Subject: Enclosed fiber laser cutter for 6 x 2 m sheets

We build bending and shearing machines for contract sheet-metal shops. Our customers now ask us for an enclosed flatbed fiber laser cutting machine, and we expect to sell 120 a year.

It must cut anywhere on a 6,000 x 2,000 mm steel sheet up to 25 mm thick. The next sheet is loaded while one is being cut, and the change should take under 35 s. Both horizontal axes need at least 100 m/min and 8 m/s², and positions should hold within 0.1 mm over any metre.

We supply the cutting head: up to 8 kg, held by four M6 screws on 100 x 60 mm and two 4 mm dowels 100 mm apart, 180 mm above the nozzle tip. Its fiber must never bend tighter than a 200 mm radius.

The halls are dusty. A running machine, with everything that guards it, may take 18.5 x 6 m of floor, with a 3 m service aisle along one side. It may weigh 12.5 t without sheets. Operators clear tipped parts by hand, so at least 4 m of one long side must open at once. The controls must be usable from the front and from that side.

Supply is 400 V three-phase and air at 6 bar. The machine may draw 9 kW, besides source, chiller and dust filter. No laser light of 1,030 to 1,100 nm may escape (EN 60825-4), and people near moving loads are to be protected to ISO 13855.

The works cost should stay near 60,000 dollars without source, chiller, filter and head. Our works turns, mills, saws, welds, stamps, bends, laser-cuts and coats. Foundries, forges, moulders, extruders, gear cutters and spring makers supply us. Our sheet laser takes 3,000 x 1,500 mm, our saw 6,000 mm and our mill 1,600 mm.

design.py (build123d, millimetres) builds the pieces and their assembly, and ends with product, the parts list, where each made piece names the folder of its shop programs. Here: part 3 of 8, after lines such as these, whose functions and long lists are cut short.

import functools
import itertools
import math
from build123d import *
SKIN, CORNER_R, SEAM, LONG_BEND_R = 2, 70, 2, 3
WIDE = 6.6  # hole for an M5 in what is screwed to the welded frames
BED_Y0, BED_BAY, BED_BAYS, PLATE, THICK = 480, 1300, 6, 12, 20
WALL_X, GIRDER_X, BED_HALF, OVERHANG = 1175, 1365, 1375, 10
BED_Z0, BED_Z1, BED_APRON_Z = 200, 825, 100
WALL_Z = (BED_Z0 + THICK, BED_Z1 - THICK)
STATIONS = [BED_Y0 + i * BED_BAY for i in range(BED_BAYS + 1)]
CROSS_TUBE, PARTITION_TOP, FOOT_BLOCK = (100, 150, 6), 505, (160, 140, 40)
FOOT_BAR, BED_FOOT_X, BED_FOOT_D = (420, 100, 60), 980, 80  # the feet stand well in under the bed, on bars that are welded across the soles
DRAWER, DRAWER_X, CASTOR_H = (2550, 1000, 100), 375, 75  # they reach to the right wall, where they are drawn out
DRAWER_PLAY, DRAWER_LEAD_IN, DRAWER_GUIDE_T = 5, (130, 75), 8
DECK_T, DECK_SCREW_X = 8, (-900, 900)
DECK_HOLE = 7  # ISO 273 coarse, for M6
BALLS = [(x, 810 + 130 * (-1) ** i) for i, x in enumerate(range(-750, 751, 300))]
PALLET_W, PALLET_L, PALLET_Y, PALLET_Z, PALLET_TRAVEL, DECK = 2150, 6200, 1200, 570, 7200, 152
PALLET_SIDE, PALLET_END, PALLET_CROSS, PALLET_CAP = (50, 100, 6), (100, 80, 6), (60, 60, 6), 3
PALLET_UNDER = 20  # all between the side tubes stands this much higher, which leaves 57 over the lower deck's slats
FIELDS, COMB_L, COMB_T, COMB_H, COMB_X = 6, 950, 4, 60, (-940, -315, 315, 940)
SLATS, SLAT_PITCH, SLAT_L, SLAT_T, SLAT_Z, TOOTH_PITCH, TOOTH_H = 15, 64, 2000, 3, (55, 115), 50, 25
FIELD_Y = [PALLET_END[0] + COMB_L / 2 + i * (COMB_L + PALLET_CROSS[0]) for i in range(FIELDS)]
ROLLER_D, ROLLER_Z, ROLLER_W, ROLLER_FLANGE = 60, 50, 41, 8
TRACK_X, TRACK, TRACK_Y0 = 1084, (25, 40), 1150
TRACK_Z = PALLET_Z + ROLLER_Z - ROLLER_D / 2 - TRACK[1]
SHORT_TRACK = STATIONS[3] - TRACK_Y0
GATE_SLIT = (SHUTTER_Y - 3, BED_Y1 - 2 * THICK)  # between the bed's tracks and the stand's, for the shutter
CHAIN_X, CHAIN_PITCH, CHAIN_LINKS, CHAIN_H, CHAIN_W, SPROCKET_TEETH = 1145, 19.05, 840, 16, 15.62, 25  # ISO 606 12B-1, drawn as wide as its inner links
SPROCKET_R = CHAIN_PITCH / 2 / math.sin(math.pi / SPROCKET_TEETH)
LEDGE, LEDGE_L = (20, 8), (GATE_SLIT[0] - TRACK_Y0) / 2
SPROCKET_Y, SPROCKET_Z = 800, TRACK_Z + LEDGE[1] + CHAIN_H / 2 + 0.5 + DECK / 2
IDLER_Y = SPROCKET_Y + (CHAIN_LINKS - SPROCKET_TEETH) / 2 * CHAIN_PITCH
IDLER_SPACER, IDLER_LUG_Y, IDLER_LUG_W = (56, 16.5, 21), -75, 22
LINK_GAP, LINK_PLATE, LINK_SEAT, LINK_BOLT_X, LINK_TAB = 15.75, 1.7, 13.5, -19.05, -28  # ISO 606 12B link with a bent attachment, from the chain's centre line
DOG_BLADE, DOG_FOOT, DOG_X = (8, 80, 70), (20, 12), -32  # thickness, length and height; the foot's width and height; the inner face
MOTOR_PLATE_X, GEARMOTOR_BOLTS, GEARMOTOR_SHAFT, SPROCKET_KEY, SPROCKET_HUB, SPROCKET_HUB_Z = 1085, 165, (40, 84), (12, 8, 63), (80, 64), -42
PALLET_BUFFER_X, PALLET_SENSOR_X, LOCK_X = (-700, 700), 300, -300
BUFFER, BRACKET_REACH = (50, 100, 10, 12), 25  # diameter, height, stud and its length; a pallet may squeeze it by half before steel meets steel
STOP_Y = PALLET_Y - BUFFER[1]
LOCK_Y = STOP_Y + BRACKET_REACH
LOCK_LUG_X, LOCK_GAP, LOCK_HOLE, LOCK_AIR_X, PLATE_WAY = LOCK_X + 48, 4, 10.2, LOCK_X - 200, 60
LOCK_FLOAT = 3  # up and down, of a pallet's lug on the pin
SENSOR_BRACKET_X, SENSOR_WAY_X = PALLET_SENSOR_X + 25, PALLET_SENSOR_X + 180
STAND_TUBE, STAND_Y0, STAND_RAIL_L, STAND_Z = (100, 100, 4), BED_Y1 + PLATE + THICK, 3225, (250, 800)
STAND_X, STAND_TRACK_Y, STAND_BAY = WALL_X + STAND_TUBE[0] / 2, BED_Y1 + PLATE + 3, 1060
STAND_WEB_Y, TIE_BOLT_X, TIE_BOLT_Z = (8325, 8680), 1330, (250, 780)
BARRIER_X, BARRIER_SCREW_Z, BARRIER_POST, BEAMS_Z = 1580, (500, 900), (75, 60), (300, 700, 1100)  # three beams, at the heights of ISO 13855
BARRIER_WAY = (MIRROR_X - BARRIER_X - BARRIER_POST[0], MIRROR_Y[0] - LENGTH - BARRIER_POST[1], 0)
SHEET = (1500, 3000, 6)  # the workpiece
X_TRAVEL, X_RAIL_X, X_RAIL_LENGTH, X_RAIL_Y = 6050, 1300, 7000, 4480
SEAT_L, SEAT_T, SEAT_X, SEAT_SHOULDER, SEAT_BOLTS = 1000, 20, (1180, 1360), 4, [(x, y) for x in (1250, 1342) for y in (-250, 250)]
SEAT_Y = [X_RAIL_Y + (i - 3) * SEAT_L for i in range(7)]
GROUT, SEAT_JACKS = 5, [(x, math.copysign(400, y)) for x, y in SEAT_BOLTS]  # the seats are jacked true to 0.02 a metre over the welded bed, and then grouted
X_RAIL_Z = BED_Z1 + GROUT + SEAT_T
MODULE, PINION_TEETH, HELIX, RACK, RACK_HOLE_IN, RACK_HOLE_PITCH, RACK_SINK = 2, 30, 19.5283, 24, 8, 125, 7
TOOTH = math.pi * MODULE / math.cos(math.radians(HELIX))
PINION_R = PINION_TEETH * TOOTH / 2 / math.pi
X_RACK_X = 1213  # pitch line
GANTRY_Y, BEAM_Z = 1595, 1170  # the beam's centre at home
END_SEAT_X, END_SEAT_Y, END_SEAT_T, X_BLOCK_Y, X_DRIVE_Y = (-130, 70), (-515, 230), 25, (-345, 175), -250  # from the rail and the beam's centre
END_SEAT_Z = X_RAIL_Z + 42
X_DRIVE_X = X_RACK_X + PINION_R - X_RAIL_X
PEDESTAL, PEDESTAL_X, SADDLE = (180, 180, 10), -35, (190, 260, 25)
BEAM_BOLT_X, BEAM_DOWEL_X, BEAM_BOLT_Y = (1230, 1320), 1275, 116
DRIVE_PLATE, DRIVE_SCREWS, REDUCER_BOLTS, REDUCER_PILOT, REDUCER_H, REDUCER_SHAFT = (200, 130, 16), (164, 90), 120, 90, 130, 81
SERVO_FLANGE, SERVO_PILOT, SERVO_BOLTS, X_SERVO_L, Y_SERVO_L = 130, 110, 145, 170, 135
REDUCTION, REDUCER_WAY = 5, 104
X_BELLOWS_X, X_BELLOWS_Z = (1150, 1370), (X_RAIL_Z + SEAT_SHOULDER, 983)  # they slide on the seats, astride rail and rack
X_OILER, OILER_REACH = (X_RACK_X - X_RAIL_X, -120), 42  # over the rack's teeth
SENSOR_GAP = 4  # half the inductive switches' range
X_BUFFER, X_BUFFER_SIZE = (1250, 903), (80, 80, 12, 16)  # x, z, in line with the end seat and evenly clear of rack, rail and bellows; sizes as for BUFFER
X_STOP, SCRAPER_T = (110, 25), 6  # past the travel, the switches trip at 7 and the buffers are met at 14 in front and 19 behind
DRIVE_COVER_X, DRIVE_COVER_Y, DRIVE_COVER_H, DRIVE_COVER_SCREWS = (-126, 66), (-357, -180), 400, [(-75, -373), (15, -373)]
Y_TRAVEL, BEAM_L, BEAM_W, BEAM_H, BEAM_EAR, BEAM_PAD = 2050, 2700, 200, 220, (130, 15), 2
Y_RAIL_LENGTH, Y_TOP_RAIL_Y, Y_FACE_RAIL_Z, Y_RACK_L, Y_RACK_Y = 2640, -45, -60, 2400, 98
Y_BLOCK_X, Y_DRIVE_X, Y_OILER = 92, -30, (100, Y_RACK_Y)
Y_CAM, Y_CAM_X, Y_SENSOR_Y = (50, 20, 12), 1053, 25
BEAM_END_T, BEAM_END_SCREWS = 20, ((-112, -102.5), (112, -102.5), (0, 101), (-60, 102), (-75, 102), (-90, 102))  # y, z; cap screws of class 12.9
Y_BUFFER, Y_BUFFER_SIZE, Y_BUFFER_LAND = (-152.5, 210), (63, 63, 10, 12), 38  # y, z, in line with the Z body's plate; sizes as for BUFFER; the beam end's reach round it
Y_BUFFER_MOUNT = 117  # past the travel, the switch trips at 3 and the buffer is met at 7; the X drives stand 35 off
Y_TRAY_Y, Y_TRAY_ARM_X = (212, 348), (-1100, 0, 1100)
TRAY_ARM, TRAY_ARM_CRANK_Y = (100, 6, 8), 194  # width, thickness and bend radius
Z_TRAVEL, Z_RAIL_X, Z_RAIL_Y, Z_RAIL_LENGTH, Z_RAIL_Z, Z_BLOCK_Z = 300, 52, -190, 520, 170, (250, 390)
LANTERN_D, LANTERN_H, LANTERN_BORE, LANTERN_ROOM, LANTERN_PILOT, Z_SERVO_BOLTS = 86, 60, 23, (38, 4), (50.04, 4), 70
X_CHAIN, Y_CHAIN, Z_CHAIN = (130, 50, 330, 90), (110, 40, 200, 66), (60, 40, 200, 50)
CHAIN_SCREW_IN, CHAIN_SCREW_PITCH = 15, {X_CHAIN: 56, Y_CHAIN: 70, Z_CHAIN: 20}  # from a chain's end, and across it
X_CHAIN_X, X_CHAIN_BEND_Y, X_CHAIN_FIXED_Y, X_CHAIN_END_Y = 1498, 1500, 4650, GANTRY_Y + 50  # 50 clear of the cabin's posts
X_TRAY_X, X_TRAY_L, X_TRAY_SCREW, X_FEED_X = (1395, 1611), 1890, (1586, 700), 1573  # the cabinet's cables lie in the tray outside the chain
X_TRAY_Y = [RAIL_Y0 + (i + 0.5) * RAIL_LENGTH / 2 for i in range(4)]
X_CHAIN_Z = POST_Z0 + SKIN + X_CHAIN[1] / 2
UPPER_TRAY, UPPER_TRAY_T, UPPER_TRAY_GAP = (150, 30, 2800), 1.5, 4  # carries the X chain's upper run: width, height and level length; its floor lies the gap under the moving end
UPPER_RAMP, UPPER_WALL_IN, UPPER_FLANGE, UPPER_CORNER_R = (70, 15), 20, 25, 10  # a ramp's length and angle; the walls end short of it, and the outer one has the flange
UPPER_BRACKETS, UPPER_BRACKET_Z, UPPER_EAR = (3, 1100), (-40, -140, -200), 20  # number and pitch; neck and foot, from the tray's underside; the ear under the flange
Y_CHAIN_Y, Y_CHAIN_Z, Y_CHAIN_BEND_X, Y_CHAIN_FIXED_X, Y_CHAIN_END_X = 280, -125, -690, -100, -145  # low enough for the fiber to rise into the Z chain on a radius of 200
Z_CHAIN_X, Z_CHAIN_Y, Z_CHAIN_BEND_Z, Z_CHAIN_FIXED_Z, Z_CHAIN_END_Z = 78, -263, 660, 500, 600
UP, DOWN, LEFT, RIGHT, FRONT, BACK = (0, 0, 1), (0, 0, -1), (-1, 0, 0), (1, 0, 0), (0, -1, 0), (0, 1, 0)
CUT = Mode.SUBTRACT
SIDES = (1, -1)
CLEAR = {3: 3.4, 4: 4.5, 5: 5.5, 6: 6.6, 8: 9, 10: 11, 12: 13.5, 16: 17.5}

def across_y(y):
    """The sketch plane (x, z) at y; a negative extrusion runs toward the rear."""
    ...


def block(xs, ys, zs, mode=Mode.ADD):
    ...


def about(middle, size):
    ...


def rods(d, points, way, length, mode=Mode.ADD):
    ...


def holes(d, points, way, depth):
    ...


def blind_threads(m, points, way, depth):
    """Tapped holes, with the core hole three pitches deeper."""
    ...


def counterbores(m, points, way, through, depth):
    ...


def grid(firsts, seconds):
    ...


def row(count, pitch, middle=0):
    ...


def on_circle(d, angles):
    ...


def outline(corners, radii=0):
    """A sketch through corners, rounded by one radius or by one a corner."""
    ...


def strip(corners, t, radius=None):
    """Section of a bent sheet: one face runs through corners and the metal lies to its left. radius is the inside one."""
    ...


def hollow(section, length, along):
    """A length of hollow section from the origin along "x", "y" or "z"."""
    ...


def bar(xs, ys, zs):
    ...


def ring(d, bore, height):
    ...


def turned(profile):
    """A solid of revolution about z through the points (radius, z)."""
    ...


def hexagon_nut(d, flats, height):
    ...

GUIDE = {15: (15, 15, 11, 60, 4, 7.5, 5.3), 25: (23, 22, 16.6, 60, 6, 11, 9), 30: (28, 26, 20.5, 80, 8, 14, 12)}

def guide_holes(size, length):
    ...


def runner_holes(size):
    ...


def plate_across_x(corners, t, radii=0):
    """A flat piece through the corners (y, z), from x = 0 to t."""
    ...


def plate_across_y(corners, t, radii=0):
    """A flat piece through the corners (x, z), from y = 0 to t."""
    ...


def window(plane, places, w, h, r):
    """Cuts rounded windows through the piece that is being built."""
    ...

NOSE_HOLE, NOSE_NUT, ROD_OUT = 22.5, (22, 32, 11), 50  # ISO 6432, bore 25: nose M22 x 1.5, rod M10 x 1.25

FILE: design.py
FOOT_FACE_X, DRAWER_GAP = BED_FOOT_X - FOOT_BAR[1] / 2, (BED_BAY - DRAWER[1]) / 2 - DRAWER_PLAY


def between_drawers(half):
    """A plate that lies between two drawers; half is its outline on one side."""
    with BuildPart() as plate:
        with BuildSketch():
            add(outline([(x, -y) for x, y in half] + half[::-1]))
        extrude(amount=DRAWER_GUIDE_T)
    return plate.part


def make_drawer_guide():
    """Leads two drawers in under the right girder."""
    length, flare = DRAWER_LEAD_IN
    return between_drawers([(FOOT_FACE_X - length - 50, DRAWER_GAP), (FOOT_FACE_X - length, DRAWER_GAP), (FOOT_FACE_X, DRAWER_GAP - flare)])


def make_drawer_stop():
    """Centres two drawers' far ends, and stops them at home with its shoulders."""
    (length, flare), home = DRAWER_LEAD_IN, DRAWER_X - DRAWER[0] / 2
    return between_drawers([(-FOOT_FACE_X, DRAWER_GAP + flare), (home, DRAWER_GAP + flare), (home, DRAWER_GAP), (home + 50, DRAWER_GAP),
                            (home + 50 + length, DRAWER_GAP - flare)])


def make_castor():
    with BuildPart() as castor:
        block(about(0, 70), about(0, 50), (-3, 0))
        for y in about(0, 25):
            block(about(0, 30), about(y, 3), (10 - CASTOR_H + 5, 0))
        rods(50, [(0, -10, 25 - CASTOR_H)], BACK, 20)
        rods(8, [(0, -17, 25 - CASTOR_H)], BACK, 34)
    return castor.part


STOP_PLATE_Y = STOP_Y - PLATE
DECK_SCREWS = grid(DECK_SCREW_X, (BED_Y0 - PLATE / 2, STOP_PLATE_Y + PLATE / 2))


def make_front_deck():
    with BuildPart() as deck:
        block(about(0, 2 * X_BELLOWS_X[0] - 10), (BED_Y0 - PLATE - 8, STOP_Y + 4), (0, DECK_T))
        holes(DECK_HOLE, [(x, y, 0) for x, y in DECK_SCREWS], UP, DECK_T)
        holes(8, [(x, y, 0) for x, y in BALLS], UP, DECK_T)
    return deck.part


def make_ball_transfer():
    with BuildPart() as unit:
        add(turned([(0, -12), (4, -12), (4, 0), (20, 0), (20, 18), (14, 24), (0, 24)]))
        with Locations((0, 0, 19)):
            Sphere(12.5)
    return unit.part


# ================================================================ Pallet changer

DECKS_Z = [PALLET_Z + ROLLER_Z + k * DECK for k in (0, 1)]


def make_track_bracket():
    """Carries both decks' tracks and the chain's ledges; x = 0 is the wall, z = 0 the lower track's underside."""
    tip, spine = TRACK_X - WALL_X, -15
    return plate_across_y([(0, -40), (0, DECK), (tip, DECK), (tip, DECK - 36), (spine, DECK - 36), (spine, 0), (tip, 0), (tip, -40)], PLATE, [0, 0, 0, 0, 6, 4, 0, 0])


def make_short_track():
    return bar(about(0, TRACK[0]), (0, SHORT_TRACK), (0, TRACK[1]))

def make_long_track():
    return bar(about(0, TRACK[0]), (0, GATE_SLIT[0] - STATIONS[3]), (0, TRACK[1]))


def make_gate_track():
    """The stand's first length, which reaches through the rear plate and the jambs."""
    return bar(about(0, TRACK[0]), (0, STAND_TRACK_Y + SHORT_TRACK - GATE_SLIT[1]), (0, TRACK[1]))


def make_chain_ledge():
    return bar(about(0, LEDGE[0]), (0, LEDGE_L), (0, LEDGE[1]))


GEARMOTOR_HOLES = on_circle(GEARMOTOR_BOLTS, (45, 135, 225, 315))


def make_motor_plate():
    with BuildPart() as plate:
        block((0, PLATE), (BED_Y0 - SPROCKET_Y, STOP_PLATE_Y - SPROCKET_Y), (-125, 155))
        holes(130.4, [(0, 0, 0)], RIGHT, PLATE)
        block((0, PLATE), about(0, GEARMOTOR_SHAFT[0] + 10), (0, 155), CUT)  # the shaft drops in here
        holes(10, [(0, y, z) for y, z in GEARMOTOR_HOLES], RIGHT, PLATE)
    return plate.part


def make_stop_plate():
    right, low = MOTOR_PLATE_X + PLATE, TRACK_Z - 40
    with BuildPart() as plate:
        add(plate_across_y([(-WALL_X, low), (right, low), (right, BED_Z1), (15 - WALL_X, BED_Z1), (15 - WALL_X, WALL_Z[1] - 5), (-WALL_X, WALL_Z[1] - 5)], PLATE))
        holes(10, [(x, 0, z) for x, z in grid(PALLET_BUFFER_X, DECKS_Z)], BACK, PLATE)
        window(Plane.XZ, grid((LOCK_LUG_X + PLATE / 2, PALLET_SENSOR_X - SENSOR_GAP - PLATE / 2), DECKS_Z), 18, 56, 3)  # an overrunning pallet's lug and flag pass here
        holes(PLATE_WAY, [(x, 0, sum(DECKS_Z) / 2) for x in (LOCK_AIR_X, SENSOR_WAY_X)], BACK, PLATE)  # hoses and leads of the locks and switches
        blind_threads(6, [(x, PLATE / 2, BED_Z1) for x in DECK_SCREW_X], DOWN, 14)
    return plate.part


def eye_plate(t, hole):
    with BuildPart() as eye:
        add(plate_across_x([(-BRACKET_REACH, -22), (21, -22), (21, 22), (-BRACKET_REACH, 22)], t, [0, 8, 8, 0]))
        holes(hole, [(0, 0, 0)], RIGHT, t)
    return eye.part


def make_lock_bracket():
    """Holds a cylinder by its nose, at the locks and at the shutter; the cylinder slides in from the open end."""
    with BuildPart() as bracket:
        add(eye_plate(6, NOSE_HOLE))
        block((0, 6), (0, 30), about(0, NOSE_HOLE), CUT)
    return bracket.part


def make_lock_guide():
    """One stands on each side of the pallet's lug, so that the pin is in double shear."""
    return eye_plate(PLATE, LOCK_HOLE)


def make_sensor_bracket():
    """Holds a pallet's switch beside the flag, out of the pallet's way."""
    return eye_plate(6, 18)  # M18 x 1


def make_pallet_flag():
    return plate_across_x([(-20, -22), (PALLET_Y - LOCK_Y, -22), (PALLET_Y - LOCK_Y, 22), (-20, 22)], PLATE, [8, 0, 0, 8])


def make_lock_lug():
    """Welded on with the pallet at its buffers and the pin in. Its upright slot takes the pin however far the load bends the pallet."""
    with BuildPart() as lug:
        add(make_pallet_flag())
        with BuildSketch(Plane.YZ):
            SlotCenterToCenter(2 * LOCK_FLOAT, LOCK_HOLE, rotation=90)
        extrude(amount=PLATE, mode=CUT)
    return lug.part


def make_sensor():
    """Inductive switch M18 x 1; its face is z = 0."""
    return turned([(0, -70), (6, -70), (6, -56), (9, -56), (9, 0), (0, 0)])


def make_gearmotor_case():
    """Flange B5, 200 across; its face is z = 0."""
    bore = GEARMOTOR_SHAFT[0] / 2 + 0.05
    with BuildPart() as case:
        add(turned([(0, -520), (70, -520), (88, -500), (88, -200), (70, -200), (70, -12), (100, -12), (100, 0), (65, 0), (65, 3.5), (bore, 3.5), (bore, -60), (27.5, -60), (27.5, -70.1), (0, -70.1)]))
        block(about(0, 90), (-125, -80), (-340, -240))  # terminal box
        holes(CLEAR[10], [(x, y, 0) for x, y in GEARMOTOR_HOLES], DOWN, 12)
    return case.part


def make_key(w, h, length):  # DIN 6885 B
    return bar((0, h), about(0, w), (0, length))


GEARMOTOR_KEY_X, GEARMOTOR_KEY_Z = GEARMOTOR_SHAFT[0] / 2 - 5, 18.5


def make_gearmotor_shaft():
    r, end = GEARMOTOR_SHAFT[0] / 2, GEARMOTOR_SHAFT[1]
    with BuildPart() as shaft:
        add(turned([(0, -70), (27.4, -70), (27.4, -60.1), (r, -60.1), (r, end - 1), (r - 1, end), (0, end)]))
        block((GEARMOTOR_KEY_X, r), about(0, SPROCKET_KEY[0]), (GEARMOTOR_KEY_Z, GEARMOTOR_KEY_Z + SPROCKET_KEY[2]), CUT)
    return shaft.part


def sprocket_wheel(bore):
    with BuildPart() as wheel:
        with BuildSketch():
            Circle(SPROCKET_R + 4)
            with PolarLocations(SPROCKET_R, SPROCKET_TEETH):
                Circle(6.1, mode=CUT)
                with Locations((4, 0)):
                    Circle(7.2, mode=CUT)
            Circle(bore / 2, mode=CUT)
        extrude(amount=5.55, both=True)
    return wheel.part


def make_drive_sprocket():
    (d, length), bore = SPROCKET_HUB, GEARMOTOR_SHAFT[0]
    with BuildPart() as sprocket:
        add(sprocket_wheel(bore))
        with Locations((0, 0, SPROCKET_HUB_Z)):
            add(ring(d, bore, length))
        block((0, bore / 2 + 3.3), about(0, SPROCKET_KEY[0]), (SPROCKET_HUB_Z, SPROCKET_HUB_Z + length), CUT)
        holes(6, [(0, 0, -18)], BACK, d / 2)
    return sprocket.part


def make_idler_sprocket():
    with BuildPart() as sprocket:
        add(sprocket_wheel(40))
        add(turned([(12.55, -7), (26, -7), (26, 7), (12.55, 7)]))  # sealed bearing
    return sprocket.part


def make_idler_hub():
    return turned([(8.1, -9), (14, -9), (14, -7.05), (12.5, -7.05), (12.5, 7.05), (14, 7.05), (14, 9), (8.1, 9)])


def make_idler_spacer():
    return ring(*IDLER_SPACER)


def make_idler_lug():
    """Carries the screw that tensions the chain; x = 0 is that screw's axis."""
    with BuildPart() as lug:
        block(about(0, IDLER_LUG_W), about(0, THICK), about(0, 40))
        holes(12, [(0, -THICK / 2, 0)], BACK, THICK)
    return lug.part


def make_chain():
    """Roller chain 12B-1 as a closed loop along x, its links."""
    span = IDLER_Y - SPROCKET_Y
    with BuildPart() as chain:
        for inner, width, mode in ((SPROCKET_R - CHAIN_H / 2, CHAIN_W, Mode.ADD), (0, 11.7, CUT)):
            with BuildSketch():
                with Locations((span / 2, 0)):
                    SlotCenterToCenter(span, 2 * SPROCKET_R + (CHAIN_H if inner else 8.1))
                    if inner:
                        SlotCenterToCenter(span, 2 * inner, mode=CUT)
            extrude(amount=width / 2, both=True, mode=mode)
    return chain.part


CHAIN_Z, LINK_HALF = SPROCKET_Z - SPROCKET_R - PALLET_Z, LINK_GAP / 2 + LINK_PLATE
LINK_TOP, LINK_L, LINK_Y, LINK_BOLT_Y = CHAIN_H / 2 + 2, 34, about(0, 2 * CHAIN_PITCH), about(0, CHAIN_PITCH)


def make_chain_link():
    """Connecting link with one bent tab of two holes; its origin is on the chain's centre line."""
    with BuildPart() as link:
        block(about(0, 2 * LINK_HALF), about(0, LINK_L), (1 - CHAIN_H / 2, LINK_TOP))
        block(about(0, LINK_GAP), about(0, LINK_L), (-CHAIN_H, CHAIN_H / 2 + 0.05), CUT)
        block((-LINK_HALF, -LINK_GAP / 2), about(0, LINK_L), (0, LINK_SEAT))
        block((LINK_TAB, -LINK_HALF), about(0, LINK_L), (LINK_SEAT - LINK_PLATE, LINK_SEAT))
        holes(CLEAR[6], [(LINK_BOLT_X, y, LINK_SEAT) for y in LINK_BOLT_Y], DOWN, LINK_PLATE)
    return link.part


def make_stand_rail():
    return hollow(STAND_TUBE, STAND_RAIL_L, "y")


STAND_CLEAR_Z = (STAND_Z[0] + STAND_TUBE[1] / 2, STAND_Z[1] - STAND_TUBE[1] / 2)


def make_stand_post():
    return hollow(STAND_TUBE, STAND_CLEAR_Z[1] - STAND_CLEAR_Z[0], "z")


def make_stand_web():
    with BuildPart() as web:
        block(about(0, PLATE), [y - IDLER_Y for y in STAND_WEB_Y], [z - SPROCKET_Z for z in STAND_CLEAR_Z])
        window(Plane.YZ, [(0, 0)], 90, 16.6, 8.2)  # the idler slides here to tension the chain
    return web.part


def tie_plate(k):
    with BuildPart() as tie:
        block((0, BED_HALF - WALL_X), about(0, THICK), about(0, STAND_TUBE[1]))
        holes(CLEAR[12], [(TIE_BOLT_X - WALL_X, -THICK / 2, TIE_BOLT_Z[k] - STAND_Z[k])], BACK, THICK)
    return tie.part


def make_lower_tie():
    return tie_plate(0)


def make_upper_tie():
    return tie_plate(1)


def make_stand_stop():
    with BuildPart() as stop:
        add(plate_across_y([(-900, WALL_Z[0] + CROSS_TUBE[1]), (900, WALL_Z[0] + CROSS_TUBE[1]), (900, 810), (-900, 810)], PLATE, [0, 0, 40, 40]))
        holes(10, [(x, 0, z) for x, z in grid(PALLET_BUFFER_X, DECKS_Z)], BACK, PLATE)
    return stop.part


def make_barrier_mirror():
    """A floor column with a mirror for each beam, toward +x."""
    with BuildPart() as column:
        rods(220, [(0, 0, 0)], UP, 12)
        block(about(0, 70), about(0, 90), (0, BEAMS_Z[-1] + 100))
        for z in BEAMS_Z:
            block((30, 35), about(0, 70), about(z, 120), CUT)
        holes(CLEAR[10], [(x, y, 0) for x, y in on_circle(180, (60, 180, 300))], UP, 12)  # for the site's anchors
    return column.part


BARRIER_HOLES = [(0, 0, z - BEAMS_Z[1]) for z in BARRIER_SCREW_Z]


def make_light_barrier():
    """Sender or receiver on its two wall arms; it looks past the cabin's corner, and z = 0 is its middle beam."""
    (x, y), height = BARRIER_POST, BEAMS_Z[-1] - BEAMS_Z[0] + 80
    with BuildPart() as unit:
        rods(40, [(x, y, -height / 2)], UP, height)
        rods(20, [(x, y, z - BEAMS_Z[1]) for z in BEAMS_Z], BARRIER_WAY, 23)
        for _, _, z in BARRIER_HOLES:
            with BuildSketch(Plane.XY.offset(z)):
                add(outline([(-20, 0), (20, 0), (x + 8, y - 8), (x - 8, y + 8), (-20, 16)]))
            extrude(amount=15, both=True)
        holes(6, BARRIER_HOLES, BACK, 12)
    return unit.part


ROLLER_BUSH = (24.9, 16.5, PALLET_SIDE[0])


def make_roller_bush():
    """Keeps a roller's nut from crushing the tube."""
    return ring(*ROLLER_BUSH)


def make_pallet_side():
    with BuildPart() as side:
        add(hollow(PALLET_SIDE, PALLET_L - 2 * PALLET_END[0], "y"))
        holes(25, [(-PALLET_SIDE[0] / 2, y - PALLET_END[0], 0) for y in FIELD_Y], RIGHT, PALLET_SIDE[0])
    return side.part


def make_pallet_end():
    return hollow(PALLET_END, PALLET_W - 2 * PALLET_CAP, "x")


def make_pallet_cap():
    """Covers half of the tube's wall, which leaves a land for the weld."""
    w, h, wall = PALLET_END
    with BuildPart() as cap:
        with BuildSketch(Plane.YZ):
            RectangleRounded(w - wall, h - wall, 1.5 * wall)
        extrude(amount=PALLET_CAP / 2, both=True)
    return cap.part


def make_pallet_cross():
    return hollow(PALLET_CROSS, PALLET_W - 2 * PALLET_SIDE[0], "x")


def make_comb():
    with BuildPart() as comb:
        with BuildSketch(Plane.YZ):
            Rectangle(COMB_L, COMB_H, align=(Align.CENTER, Align.MIN))
            with Locations((0, SLAT_Z[0] - PALLET_UNDER)), GridLocations(SLAT_PITCH, 1, SLATS, 1):
                Rectangle(SLAT_T + 0.3, COMB_H, align=(Align.CENTER, Align.MIN), mode=CUT)
        extrude(amount=COMB_T / 2, both=True)
    return comb.part


def make_slat():
    height = SLAT_Z[1] - SLAT_Z[0]
    teeth = [p for x in row(SLAT_L // TOOTH_PITCH, TOOTH_PITCH) for p in ((x - 2, height), (x + 2, height), (x + TOOTH_PITCH / 2, height - TOOTH_H))]
    with BuildPart() as slat:
        with BuildSketch(Plane.XZ):
            add(outline([(SLAT_L / 2, 0), (-SLAT_L / 2, 0), (-SLAT_L / 2, height - TOOTH_H), *teeth]))
        extrude(amount=SLAT_T / 2, both=True)
    return slat.part


def make_chain_dog():
    """Reaches from the pallet's end over the track, and carries the blade."""
    tip = CHAIN_X + DOG_X
    return plate_across_y([(960, 28), (tip, 28), (tip, 80), (960, 80)], THICK)


def make_dog_blade():
    """Comes down between track and chain, and stands on the tabs of two links; its origin is on the chain's centre line."""
    (t, length, height), (width, foot) = DOG_BLADE, DOG_FOOT
    with BuildPart() as blade:
        block((DOG_X, DOG_X + t), about(0, length), (LINK_SEAT, LINK_SEAT + height))
        block((DOG_X, DOG_X + width), about(0, length), (LINK_SEAT, LINK_SEAT + foot))
        holes(6, [(LINK_BOLT_X, y + v, LINK_SEAT) for y, v in grid(LINK_Y, LINK_BOLT_Y)], UP, foot)
    return blade.part


ROLLER_STUD = [(0, -68), (8, -68), (8, 0), (15, 0), (15, 2)]


def make_pallet_roller():
    """Plain, and 7 wider than the track on each side, so that the welded gauges needn't agree."""
    return turned([*ROLLER_STUD, (ROLLER_D / 2, 2), (ROLLER_D / 2, ROLLER_W), (0, ROLLER_W)])


def make_guide_roller():
    """Two of these straddle the track beside the chain, and alone steer a pallet."""
    r, rim = ROLLER_D / 2, ROLLER_D / 2 + ROLLER_FLANGE
    near, far = about(TRACK_X + TRACK[0] / 2 - PALLET_W / 2, TRACK[0] + 2)
    return turned([*ROLLER_STUD, (rim, 2), (rim, near), (r, near), (r, far), (rim, far), (rim, ROLLER_W), (0, ROLLER_W)])


def make_workpiece():
    return bar(about(0, SHEET[0]), about(0, SHEET[1]), (0, SHEET[2]))


# ================================================================ X axis

RACK_BACK = MODULE - RACK  # from the pitch line
SLANT = math.tan(math.radians(HELIX))
PINION_LIFT = 2  # the pinion stands this much higher than the rack


def rack_holes(length):
    return row(int(length // RACK_HOLE_PITCH), RACK_HOLE_PITCH)


def rail_seat(k):
    """Seat number k of the X rail and rack, with a shoulder for each; x = 0 is the rail's centre."""
    x0, x1 = (x - X_RAIL_X for x in SEAT_X)
    rack_back = X_RACK_X + RACK_BACK - X_RAIL_X
    with BuildPart() as seat:
        block((x0, x1), about(0, SEAT_L), (-SEAT_T, SEAT_SHOULDER))
        block((rack_back, GUIDE[30][0] / 2), about(0, SEAT_L), (0, SEAT_SHOULDER), CUT)
        holes(8, [(0, y + X_RAIL_Y - SEAT_Y[k], 0) for y in guide_holes(30, X_RAIL_LENGTH) if abs(y + X_RAIL_Y - SEAT_Y[k]) < SEAT_L / 2], DOWN, SEAT_T)
        holes(6, [(rack_back + RACK_HOLE_IN, y, 0) for y in rack_holes(SEAT_L)], DOWN, SEAT_T)
        holes(10, [(x - X_RAIL_X, y, SEAT_SHOULDER) for x, y in SEAT_JACKS], DOWN, SEAT_T + SEAT_SHOULDER)
        counterbores(10, [(x - X_RAIL_X, y, SEAT_SHOULDER) for x, y in SEAT_BOLTS], DOWN, SEAT_T + SEAT_SHOULDER, SEAT_SHOULDER + 11)
    return seat.part


def make_rail_seat_odd():
    return rail_seat(0)


def make_rail_seat_even():
    return rail_seat(1)


def make_seat_grout():
    """Poured under one side's aligned seats, whose screws are drawn tight once it has set."""
    with BuildPart() as grout:
        block([x - X_RAIL_X for x in SEAT_X], about(0, X_RAIL_LENGTH), (0, GROUT))
        holes(CLEAR[10], [(x - X_RAIL_X, y + v - X_RAIL_Y, 0) for y in SEAT_Y for x, v in SEAT_BOLTS + SEAT_JACKS], UP, GROUT)
    return grout.part


def make_rack(length):
    """Helical rack along x with its pitch line on y = 0 and a gap at x = 0, halfway up."""
    flank, play = math.tan(math.radians(20)) / math.cos(math.radians(HELIX)), 0.15
    tip, root = TOOTH / 4 - MODULE * flank - play, TOOTH / 4 + 1.25 * MODULE * flank - play
    teeth = [(i * TOOTH + TOOTH / 2 + dx - RACK / 2 * SLANT, y) for i in range(-round(length / TOOTH / 2) - 2, round(length / TOOTH / 2) + 2)
             for dx, y in ((-root, -1.25 * MODULE), (-tip, MODULE), (tip, MODULE), (root, -1.25 * MODULE))]
    with BuildPart() as rack:
        with BuildSketch():
            add(outline([(teeth[0][0], RACK_BACK), *teeth, (teeth[-1][0], RACK_BACK)]))
        extrude(amount=RACK * math.hypot(1, SLANT), dir=(SLANT, 0, 1))
        block(about(0, length), (-RACK, RACK), (-1, RACK + 1), Mode.INTERSECT)
        counterbores(6, [(x, RACK_BACK + RACK_HOLE_IN, RACK) for x in rack_holes(length)], DOWN, RACK, RACK_SINK)
    return rack.part


def make_pinion():
    """Right-hand helical pinion with a tooth toward -y, halfway up."""
    pressure = math.atan(math.tan(math.radians(20)) / math.cos(math.radians(HELIX)))
    involute = lambda r: math.tan(a := math.acos(min(1, PINION_R * math.cos(pressure) / r))) - a
    half = lambda r: math.pi / 2 / PINION_TEETH + involute(PINION_R) - involute(r)
    radii = [PINION_R - 1.25 * MODULE, PINION_R, PINION_R + MODULE]
    twist = RACK * SLANT / PINION_R
    corners = [(r * math.cos(a), r * math.sin(a)) for i in range(PINION_TEETH) for way in (-1, 1) for r in radii[::-way]
               for a in [2 * math.pi * i / PINION_TEETH - math.pi / 2 - twist / 2 + way * half(r)]]
    with BuildPart() as pinion:
        add(Solid.extrude_linear_with_rotation(outline(corners).face(), (0, 0, 0), (0, 0, RACK), math.degrees(twist)))
        holes(31.96, [(0, 0, 0)], UP, RACK)  # shrunk on, 0.04 tight
        block((0, 19.3), about(0, 10), (0, RACK), CUT)
    return pinion.part


def pinion_turn(along):
    """How far a pinion is turned to mesh at this place along its rack."""
    return math.degrees(((PINION_LIFT * SLANT - along + TOOTH / 2) % TOOTH - TOOTH / 2) / PINION_R)


REDUCER_HOLES = on_circle(REDUCER_BOLTS, (45, 135, 225, 315))
SERVO_HOLES = on_circle(SERVO_BOLTS, (45, 135, 225, 315))
DRIVE_HOLES = grid(about(0, DRIVE_SCREWS[0]), about(0, DRIVE_SCREWS[1]))


def make_drive_plate():
    """Carries a reducer on z = 0; its slots set the pinion's mesh."""
    length, width, t = DRIVE_PLATE
    with BuildPart() as plate:
        with BuildSketch():
            RectangleRounded(length, width, 8)
            Circle(REDUCER_PILOT / 2, mode=CUT)
            with Locations(*DRIVE_HOLES):
                SlotCenterToCenter(8, CLEAR[8], rotation=90, mode=CUT)
        extrude(amount=-t)
        counterbores(8, [(x, y, -t) for x, y in REDUCER_HOLES], UP, t, 9)
    return plate.part


def make_reducer_case():
    """Planetary reducer of frame 100; its output face is z = 0."""
    with BuildPart() as case:
        with BuildSketch():
            RectangleRounded(104, 104, 10)
        extrude(amount=25)
        add(turned([(0, -30), (REDUCER_PILOT / 2 - 0.02, -30), (REDUCER_PILOT / 2 - 0.02, 0), (50, 0), (50, REDUCER_H), (0, REDUCER_H)]))
        with BuildSketch(Plane.XY.offset(REDUCER_H)):
            RectangleRounded(SERVO_FLANGE, SERVO_FLANGE, 10)
        extrude(amount=-28)
        add(turned([(0, -30), (16.05, -30), (16.05, 10), (38.1, 10), (38.1, 60.2), (20.05, 60.2), (20.05, REDUCER_H - 5), (SERVO_PILOT / 2 + 0.02, REDUCER_H - 5), (SERVO_PILOT / 2 + 0.02, REDUCER_H), (0, REDUCER_H)]), mode=CUT)
        holes(8, [(x, y, 0) for x, y in REDUCER_HOLES], UP, 18)
        holes(8, [(x, y, REDUCER_H) for x, y in SERVO_HOLES], DOWN, 18)
    return case.part


def make_reducer_output():
    with BuildPart() as shaft:
        add(turned([(0, -REDUCER_SHAFT), (15, -REDUCER_SHAFT), (16, 1 - REDUCER_SHAFT), (16, 10.1), (38, 10.1), (38, 50), (0, 50)]))
        block((11, 16), about(0, 10), (2 - REDUCER_SHAFT, 22 - REDUCER_SHAFT), CUT)
    return shaft.part


def make_reducer_input():
    return turned([(0, 50.1), (26, 50.1), (26, 60.1), (20, 60.1), (20, REDUCER_H - 10), (11, REDUCER_H - 10), (11, REDUCER_H - 58), (0, REDUCER_H - 58)])


def servo_sizes(flange):
    """Pilot, bolt circle, screw, flange thickness, shaft diameter and length."""
    return {130: (SERVO_PILOT, SERVO_BOLTS, 8, 12, 22, 55), 60: (50, Z_SERVO_BOLTS, 5, 7, 14, 30)}[flange]


def make_servo_case(flange, length):
    """Servo motor with its flange on z = 0."""
    pilot, circle, m, t, shaft, _ = servo_sizes(flange)
    with BuildPart() as case:
        with BuildSketch():
            RectangleRounded(flange, flange, flange / 13)
        extrude(amount=t)
        with BuildSketch() as stator:
            Rectangle(flange, flange)
            chamfer(stator.vertices(), circle / 4 - m / 2 + 5)
        extrude(amount=0.8 * length)
        rods(0.8 * flange, [(0, 0, 0)], UP, length)
        rods(pilot, [(0, 0, 0)], DOWN, 3)
        rods(24, [(0, 0, length)], UP, 22)
        holes(shaft + 0.1, [(0, 0, -3)], UP, 0.7 * length)
        holes(0.5 * flange, [(0, 0, 2 * t)], UP, 0.7 * length - 2 * t)
        holes(CLEAR[m], [(x, y, 0) for x, y in on_circle(circle, (45, 135, 225, 315))], UP, t)
    return case.part


def make_servo_rotor(flange, length):
    _, _, _, t, shaft, out = servo_sizes(flange)
    r = flange / 4 - 0.1
    return turned([(0, -out), (shaft / 2, -out), (shaft / 2, 2 * t + 0.1), (r, 2 * t + 0.1), (r, 0.7 * length - 0.1), (0, 0.7 * length - 0.1)])


SCRAPER_SCREW_X = (-105, 25)
X_DRIVE_HOLES = [(X_DRIVE_X + v, X_DRIVE_Y + u) for u, v in DRIVE_HOLES]
X_BLOCK_HOLES = [(v, y + u) for y in X_BLOCK_Y for u, v in runner_holes(30)]


def make_right_end_seat():
    with BuildPart() as seat:
        block(END_SEAT_X, END_SEAT_Y, (0, END_SEAT_T))
        holes(REDUCER_WAY, [(X_DRIVE_X, X_DRIVE_Y, 0)], UP, END_SEAT_T)
        holes(8, [(x, y, 0) for x, y in X_DRIVE_HOLES + [X_OILER]], UP, END_SEAT_T)
        holes(5, [(x, y, 0) for x, y in DRIVE_COVER_SCREWS], UP, END_SEAT_T)
        counterbores(10, [(x, y, END_SEAT_T) for x, y in X_BLOCK_HOLES], DOWN, END_SEAT_T, 11)
        for y, way in zip(END_SEAT_Y, (BACK, FRONT)):
            blind_threads(5, [(x, y, END_SEAT_T / 2) for x in SCRAPER_SCREW_X], way, 11)
    return seat.part


def make_left_end_seat():
    with BuildPart() as seat:
        add(mirror(make_right_end_seat(), Plane.YZ, mode=Mode.PRIVATE))
    return seat.part


PEDESTAL_H = BEAM_Z - BEAM_H / 2 - SADDLE[2] - END_SEAT_Z - END_SEAT_T
X_CHAIN_TOP = X_CHAIN_Z + 2 * X_CHAIN[2] + X_CHAIN[1] / 2
CHAIN_ARM_SCREWS = grid(about(0, 70), [X_CHAIN_TOP + 40])


def make_pedestal():
    with BuildPart() as pedestal:
        add(hollow(PEDESTAL, PEDESTAL_H, "z"))
        holes(8, [(PEDESTAL[0] / 2, y, z - END_SEAT_Z - END_SEAT_T) for y, z in CHAIN_ARM_SCREWS], LEFT, PEDESTAL[2])
    return pedestal.part


def make_saddle():
    x0 = X_RAIL_X + PEDESTAL_X
    with BuildPart() as saddle:
        block(about(0, SADDLE[0]), about(0, SADDLE[1]), (-SADDLE[2], 0))
        holes(10, [(x - x0, y, 0) for x, y in grid(BEAM_BOLT_X, about(0, 2 * BEAM_BOLT_Y))], DOWN, SADDLE[2])
        holes(8, [(BEAM_DOWEL_X - x0, y, 0) for y in about(0, 2 * BEAM_BOLT_Y)], DOWN, SADDLE[2])  # H7
        holes(20, [(0, 0, 0)], DOWN, SADDLE[2])  # vent
    return saddle.part


def make_scraper():
    """Closes an end seat against its bellows and takes the buffer's blow."""
    (x0, x1), (z0, z1) = X_BELLOWS_X, X_BELLOWS_Z
    with BuildPart() as scraper:
        block((x0 - X_RAIL_X, x1 - X_RAIL_X), about(0, SCRAPER_T), (z0 + 2 - END_SEAT_Z, z1 - END_SEAT_Z))
        for x, width in ((X_RACK_X + RACK_BACK + RACK / 2 - X_RAIL_X, RACK), (0, GUIDE[30][0])):  # notches for rack and rail
            block(about(x, width + 8), about(0, SCRAPER_T), (-50, X_RAIL_Z + 28 - END_SEAT_Z), CUT)
        holes(CLEAR[5], [(x, -SCRAPER_T / 2, END_SEAT_T / 2) for x in SCRAPER_SCREW_X], BACK, SCRAPER_T)
    return scraper.part


def make_rack_oiler():
    """Metering nozzle M8, whose spout ends just over a rack's teeth."""
    with BuildPart() as oiler:
        add(turned([(0, -OILER_REACH), (2, -OILER_REACH), (2, -12), (4, -12), (4, 16), (0, 16)]))
        add(hexagon_nut(4, 12, 8))
        holes(2, [(0, 0, 16)], DOWN, OILER_REACH + 16)
    return oiler.part


def make_x_stop():
    width, t = X_STOP
    with BuildPart() as stop:
        block(about(0, width), about(0, t), (BED_Z1 - X_BUFFER[1], X_BUFFER_SIZE[0] / 2))
        holes(X_BUFFER_SIZE[2], [(0, -t / 2, 0)], BACK, t)
    return stop.part


def make_sensor_tab():
    with BuildPart() as tab:
        add(plate_across_x([(-25, WALL_Z[1]), (25, WALL_Z[1]), (25, END_SEAT_Z + 38), (-25, END_SEAT_Z + 38)], 6, [0, 0, 10, 10]))
        holes(18, [(0, 0, END_SEAT_Z + END_SEAT_T / 2)], RIGHT, 6)  # M18 x 1
    return tab.part


def make_bellows(length, width, height, fold, folds, short_leg=0):
    """A fabric way cover along y, open below: x = 0 is its middle and z = 0 its lower edge. The stiffener in each fold is left out."""
    def rim(y, inset):
        w, h = width / 2 - inset, height - inset
        corners = [(-w, 0), (-w, h), (w, h), (w, short_leg), (w - 1.5, short_leg), (w - 1.5, h - 1.5), (1.5 - w, h - 1.5), (1.5 - w, 0)]
        return Wire.make_polygon([(x, y, z) for x, z in corners])
    with BuildPart() as bellows:
        add(Solid.make_loft([rim(2 + (length - 4) * i / (2 * folds), (fold - 1.5) * (i % 2)) for i in range(2 * folds + 1)], ruled=True))
        for y in (0, length - 2):  # end frames
            with BuildSketch(across_y(y)):
                w, h = width / 2, height
                add(outline([(-w, 0), (-w, h), (w, h), (w, short_leg), (w - fold, short_leg), (w - fold, h - fold), (fold - w, h - fold), (fold - w, 0)]))
            extrude(amount=-2)
    return bellows.part


def make_drive_cover():
    y0, y1 = DRIVE_COVER_Y
    with BuildPart() as cover:
        with BuildSketch(Plane.YZ):
            add(strip([(y0 - 28, 0), (y0 + SKIN, 0), (y0 + SKIN, DRIVE_COVER_H), (y1, DRIVE_COVER_H)], SKIN))
        extrude(amount=(DRIVE_COVER_X[1] - DRIVE_COVER_X[0]) / 2 - SKIN, both=True)
        holes(CLEAR[5], [(x - sum(DRIVE_COVER_X) / 2, y, 0) for x, y in DRIVE_COVER_SCREWS], UP, SKIN)
        window(Plane.XY.offset(DRIVE_COVER_H), [(0, X_DRIVE_Y)], 90, 36, 17)  # for the motor's cable
    return cover.part


def make_drive_cheek():
    y0, y1 = DRIVE_COVER_Y
    return plate_across_x([(y0, 1), (y1, 1), (y1, DRIVE_COVER_H + SKIN), (y0, DRIVE_COVER_H + SKIN)], SKIN, [0, 0, 0, 4])


def chain_screws(size):
    """Where a chain's two end screws stand across it."""
    return about(0, CHAIN_SCREW_PITCH[size])


X_FOOT_SCREWS = [(X_CHAIN_X + a, X_CHAIN_FIXED_Y - CHAIN_SCREW_IN) for a in chain_screws(X_CHAIN)]
X_END_SCREWS = [(X_CHAIN_X + a, X_CHAIN_END_Y - CHAIN_SCREW_IN) for a in chain_screws(X_CHAIN)]
Y_FOOT_SCREWS, Y_END_SCREWS = ([(x - CHAIN_SCREW_IN, Y_CHAIN_Y + a) for a in chain_screws(Y_CHAIN)] for x in (Y_CHAIN_FIXED_X, Y_CHAIN_END_X))
Z_FOOT_SCREWS, Z_END_SCREWS = ([(Z_CHAIN_X + a, z + CHAIN_SCREW_IN) for a in chain_screws(Z_CHAIN)] for z in (Z_CHAIN_FIXED_Z, Z_CHAIN_END_Z))

def make_x_chain_arm():
    reach = X_CHAIN_X + X_CHAIN[0] / 2 - X_RAIL_X - PEDESTAL_X - PEDESTAL[0] / 2
    with BuildPart() as arm:
        with BuildSketch(Plane.XZ):
            add(strip([(0, 62), (0, 0), (reach, 0)], 4))
        extrude(amount=55, both=True)
        holes(CLEAR[8], [(0, y, z - X_CHAIN_TOP) for y, z in CHAIN_ARM_SCREWS], RIGHT, 4)
        holes(CLEAR[5], [(x - X_RAIL_X - PEDESTAL_X - PEDESTAL[0] / 2, y - GANTRY_Y, 0) for x, y in X_END_SCREWS], UP, 4)
    return arm.part


def channel(width, height, length):
    with BuildPart() as tray:
        with BuildSketch(Plane.XZ):
            add(strip([(-width / 2, height), (-width / 2, 0), (width / 2, 0), (width / 2, height)], SKIN, LONG_BEND_R))
        extrude(amount=length / 2, both=True)
    return tray.part


def make_x_tray():
    with BuildPart() as tray:
        add(channel(X_TRAY_X[1] - X_TRAY_X[0], 45, X_TRAY_L))
        holes(WIDE, [(X_TRAY_SCREW[0] - sum(X_TRAY_X) / 2, s * X_TRAY_SCREW[1], 0) for s in SIDES] + [(x - sum(X_TRAY_X) / 2, y - X_TRAY_Y[2], 0) for x, y in X_FOOT_SCREWS], UP, SKIN)
    return tray.part


UPPER_TRAY_Z = X_CHAIN_TOP - X_CHAIN[1] - UPPER_TRAY_GAP - UPPER_TRAY_T
UPPER_FLOOR_HALF, UPPER_FLANGE_X = UPPER_TRAY[0] / 2 - UPPER_TRAY_T - LONG_BEND_R, UPPER_TRAY[0] / 2 + UPPER_FLANGE
UPPER_SCREW_X = UPPER_FLANGE_X - UPPER_EAR / 2
UPPER_SCREWS = grid([UPPER_SCREW_X], row(*UPPER_BRACKETS))


def make_upper_tray():
    """Lies inside the X chain's loop. Over the rear half of the travel the upper run glides on its floor, which is left bare."""
    (width, height, length), (ramp, angle), t = UPPER_TRAY, UPPER_RAMP, UPPER_TRAY_T
    tip, low = length / 2 + ramp * math.cos(math.radians(angle)), t - ramp * math.sin(math.radians(angle))
    with BuildPart() as tray:
        with BuildSketch(Plane.XZ):
            add(strip([(-width / 2, height), (-width / 2, 0), (width / 2, 0), (width / 2, height), (UPPER_FLANGE_X, height)], t, LONG_BEND_R))
        extrude(amount=length / 2 - UPPER_WALL_IN, both=True)
        wall_corners = tray.edges().filter_by(Axis.X).group_by(Axis.X)[0]
        flange_corners = tray.edges().filter_by(Axis.Z).group_by(Axis.X)[-1]
        fillet(wall_corners + flange_corners, UPPER_CORNER_R)
        with BuildSketch(Plane.YZ):
            add(strip([(tip, low), (length / 2, t), (-length / 2, t), (-tip, low)], t, LONG_BEND_R))
        extrude(amount=UPPER_FLOOR_HALF, both=True)
        holes(WIDE, [(x, y, height) for x, y in UPPER_SCREWS], UP, t)
    return tray.part


def make_upper_tray_bracket():
    """Welded to the bed's right wall, under the top's overhang. The tray's floor lies on z = 0 and its flange on the ear."""
    height, (neck, high, low) = UPPER_TRAY[1], UPPER_BRACKET_Z
    wall, inner, ear, outer = GIRDER_X - X_CHAIN_X, -UPPER_FLOOR_HALF, UPPER_FLANGE_X - UPPER_EAR, UPPER_FLANGE_X
    with BuildPart() as bracket:
        with BuildSketch(Plane.XZ):
            add(outline([(wall, high), (wall, low), (outer, neck), (outer, height), (ear, height), (ear, 0), (inner, 0), (inner, neck)],
                        [0, 0, UPPER_CORNER_R, 0, 0, LONG_BEND_R, LONG_BEND_R, UPPER_CORNER_R]))
        extrude(amount=PLATE / 2, both=True)
        blind_threads(5, [(UPPER_SCREW_X, 0, height)], DOWN, 10)
    return bracket.part


CHAIN_WALL = 5


def chain_bush_seats(size, lower, upper, lower_side):
    """The flanges of the bushes in a chain's ends, and the way they look: in the upper run's outer wall, and in the lower run's inner (1) or outer (-1) wall, or neither (0)."""
    h, r = size[1:3]
    ends = [(upper, r, 1)] + [(lower, -r, lower_side)] * abs(lower_side)
    return [((run - CHAIN_SCREW_IN, a, z + side * (h / 2 - CHAIN_WALL)), (0, 0, -side)) for run, z, side in ends for a in chain_screws(size)]


def make_chain_bush():
    return turned([(2.5, 1), (5, 1), (5, 0), (3.5, 0), (3.5, 0.5 - CHAIN_WALL), (2.5, 0.5 - CHAIN_WALL)])


def make_drag_chain(size, lower, upper, lower_side):
    """Its bend lies about the y axis, toward -x; the lower and the upper run leave it toward +x."""
    width, height, r, pitch = size

    def band(h):
        with BuildSketch() as side:
            Circle(r + h / 2)
            Circle(r - h / 2, mode=CUT)
            Rectangle(2 * r, 4 * r, align=(Align.MIN, Align.CENTER), mode=CUT)
            for z, run in ((-r, lower), (r, upper)):
                with Locations((0, z)):
                    Rectangle(run, h, align=(Align.MIN, Align.CENTER))
        return Plane.XZ * side.sketch

    links = int(math.pi * r / pitch)
    gaps = [Pos(x, 0, z) for z, run in ((-r, lower), (r, upper)) for x in range(pitch // 2, int(run) - pitch, pitch)]
    gaps += [Rot(0, 180 * (i + 0.5) / links, 0) * Pos(0, 0, -r) for i in range(links)]
    with BuildPart() as chain:
        extrude(band(height), amount=width / 2, both=True)
        extrude(band(height - 2 * CHAIN_WALL), amount=width / 2 - 6, both=True, mode=CUT)
        with Locations(*gaps):  # between the crossbars
            Box(0.6 * pitch, width - 12, height + 6, mode=CUT)
        for seat, way in chain_bush_seats(size, lower, upper, lower_side):
            holes(7.2, [seat], (0, 0, -way[2]), CHAIN_WALL)
            holes(12, [seat], way, height)
        if not lower_side:  # screwed down from inside
            for d, way in ((CLEAR[5], DOWN), (12, UP)):
                holes(d, [(lower - CHAIN_SCREW_IN, a, -r) for a in chain_screws(size)], way, height / 2)
    return chain.part


X_CHAIN_RUNS = (X_CHAIN, X_CHAIN_FIXED_Y - X_CHAIN_BEND_Y, X_CHAIN_END_Y - X_CHAIN_BEND_Y, 0)
Y_CHAIN_RUNS = (Y_CHAIN, Y_CHAIN_FIXED_X - Y_CHAIN_BEND_X, Y_CHAIN_END_X - Y_CHAIN_BEND_X, -1)
Z_CHAIN_RUNS = (Z_CHAIN, Z_CHAIN_BEND_Z - Z_CHAIN_END_Z, Z_CHAIN_BEND_Z - Z_CHAIN_FIXED_Z, 1)


# ================================================================ Y axis

BEAM_TOP, BEAM_FACE, EAR_Z = BEAM_H / 2, -BEAM_W / 2, BEAM_EAR[1] - BEAM_H / 2
Y_RACK_HOLES = [(x, Y_RACK_Y + RACK_BACK + RACK_HOLE_IN) for x in rack_holes(Y_RACK_L)]
CAM_HOLES = about(0, 30)
Y_CAM_HOLES = [(s * Y_CAM_X + u, Y_SENSOR_Y) for s in SIDES for u in CAM_HOLES]
Y_ARM_HOLES = [(x + u, BEAM_BOLT_Y) for x in Y_TRAY_ARM_X for u in about(0, 34)]
BEAM_BOLTS = [(s * x, y) for s in SIDES for x, y in grid(BEAM_BOLT_X, about(0, 2 * BEAM_BOLT_Y))]
BEAM_DOWELS = grid([BEAM_DOWEL_X], about(0, 2 * BEAM_BOLT_Y))  # on the master side only; the left end floats in its holes until the gantry is squared
BEAM_BOLT_HOLE = 12
BEAM_PAD_W = 30


def beam_section(stock=0):
    """Four cells, two ears for the end seats, and a pad under each rail and under the rack."""
    w, top, low = BEAM_W / 2, BEAM_TOP - BEAM_PAD, -BEAM_H / 2
    with BuildSketch() as section:
        add(outline([(-BEAM_EAR[0], low), (BEAM_EAR[0], low), (BEAM_EAR[0], EAR_Z), (w, EAR_Z), (w, top), (BEAM_PAD - w, top), (BEAM_PAD - w, EAR_Z), (-BEAM_EAR[0], EAR_Z)]))
        with Locations((Y_TOP_RAIL_Y, top), (w - BEAM_PAD_W / 2, top)):
            Rectangle(BEAM_PAD_W, 2 * (BEAM_PAD + stock))
        with Locations((BEAM_PAD - w, Y_FACE_RAIL_Z)):
            Rectangle(2 * (BEAM_PAD + stock), BEAM_PAD_W)
        for ys, zs in (((-90, -3), (3, 96)), ((3, 92), (3, 96)), ((-86, -3), (-102, -3)), ((3, 92), (-102, -3))):
            with Locations((sum(ys) / 2, sum(zs) / 2)):
                RectangleRounded(ys[1] - ys[0], zs[1] - zs[0], 4, mode=CUT)
    return section.sketch


def make_beam():
    """Its pads are ground, not milled, as it is longer than the mill's table."""
    with BuildPart() as beam:
        with BuildSketch(Plane.YZ):
            add(beam_section())
        extrude(amount=BEAM_L / 2, both=True)
        rail = guide_holes(25, Y_RAIL_LENGTH)
        holes(6, [(x, y, BEAM_TOP) for x, y in grid(rail, [Y_TOP_RAIL_Y]) + Y_RACK_HOLES + Y_CAM_HOLES], DOWN, 14)
        holes(6, [(x, BEAM_FACE, Y_FACE_RAIL_Z) for x in rail], BACK, 14)
        holes(BEAM_BOLT_HOLE, [(x, y, EAR_Z) for x, y in BEAM_BOLTS], DOWN, BEAM_EAR[1])
        holes(8, [(x, y, EAR_Z) for x, y in BEAM_DOWELS], DOWN, BEAM_EAR[1])  # H7
        holes(6, [(x, y, EAR_Z) for x, y in Y_ARM_HOLES], DOWN, BEAM_EAR[1])
        for s in SIDES:
            blind_threads(6, [(s * BEAM_L / 2, y, z) for y, z in BEAM_END_SCREWS], (-s, 0, 0), 18)
    return beam.part


Y_BELLOWS_Y, Y_BELLOWS_Z = (-154, 138), (-80, 174)


def make_beam_end():
    low, (front, back) = -BEAM_H / 2 + 0.5, Y_BELLOWS_Y
    (y0, y1), (z0, z1) = (about(middle, 2 * Y_BUFFER_LAND) for middle in Y_BUFFER)
    with BuildPart() as end:
        add(plate_across_x([(front, low), (back, low), (back, Y_BELLOWS_Z[1] + 4), (y1, z1), (y0, z1), (y0, z0), (front, BEAM_TOP)], BEAM_END_T, [0, 0, 15, 15, 15, 15, 15]))
        holes(CLEAR[6], [(0, y, z) for y, z in BEAM_END_SCREWS], RIGHT, BEAM_END_T)
    return end.part


def make_buffer_mount():
    with BuildPart() as mount:
        rods(Y_BUFFER_SIZE[0], [(0, 0, 0)], UP, Y_BUFFER_MOUNT)
        blind_threads(Y_BUFFER_SIZE[2], [(0, 0, Y_BUFFER_MOUNT)], DOWN, Y_BUFFER_SIZE[3] + 4)
    return mount.part


def make_limit_cam():
    with BuildPart() as cam:
        block(about(0, Y_CAM[0]), about(0, Y_CAM[1]), (0, Y_CAM[2]))
        with Locations(*[(x, 0, Y_CAM[2]) for x in CAM_HOLES]):
            CounterSinkHole(CLEAR[6] / 2, 6.72, Y_CAM[2], 90)
    return cam.part


def make_y_tray():
    with BuildPart() as tray:
        add(channel(Y_TRAY_Y[1] - Y_TRAY_Y[0], 35, BEAM_L - 100))
        holes(CLEAR[5], [(y - Y_CHAIN_Y, -x, 0) for x, y in Y_FOOT_SCREWS], UP, SKIN)
    return tray.part


def make_tray_arm():
    """Cranked down from the beam's ear to the underside of the Y tray."""
    width, t, radius = TRAY_ARM
    root, crank, tip = (y - BEAM_BOLT_Y for y in (BEAM_W / 2 + 4, TRAY_ARM_CRANK_Y, Y_TRAY_Y[1]))
    low = Y_CHAIN_Z - Y_CHAIN[1] / 2 - SKIN - t - EAR_Z
    with BuildPart() as arm:
        with BuildSketch(Plane.YZ):
            add(strip([(root, 0), (crank, 0), (crank, low), (tip, low)], t, radius))
        extrude(amount=width / 2, both=True)
        holes(CLEAR[6], [(x, 0, 0) for x, y in Y_ARM_HOLES[2:4]], UP, THICK)
    return arm.part


# ================================================================ Z unit

Y_DRIVE_Y = Y_RACK_Y + PINION_R
Y_DRIVE_HOLES = [(Y_DRIVE_X + u, Y_DRIVE_Y + v) for u, v in DRIVE_HOLES]
TOP_BLOCK_HOLES = [(s * Y_BLOCK_X + u, Y_TOP_RAIL_Y + v) for s in SIDES for u, v in runner_holes(25)]
FACE_BLOCK_HOLES = [(s * Y_BLOCK_X + u, Y_FACE_RAIL_Z + v) for s in SIDES for u, v in runner_holes(25)]
Z_RAIL_HOLES = [(s * Z_RAIL_X, Z_RAIL_Z + z) for s in SIDES for z in guide_holes(15, Z_RAIL_LENGTH)]
Z_BLOCK_HOLES = [(s * Z_RAIL_X + u, z + v) for s in SIDES for z in Z_BLOCK_Z for u, v in runner_holes(15)]
LANTERN_HOLES = on_circle(Z_SERVO_BOLTS, (0, 90, 180, 270))
Z_SERVO_HOLES = on_circle(Z_SERVO_BOLTS, (45, 135, 225, 315))
SCREW_FOOT, SCREW_FOOT_BOLT_X = (60, 43, 20), 22
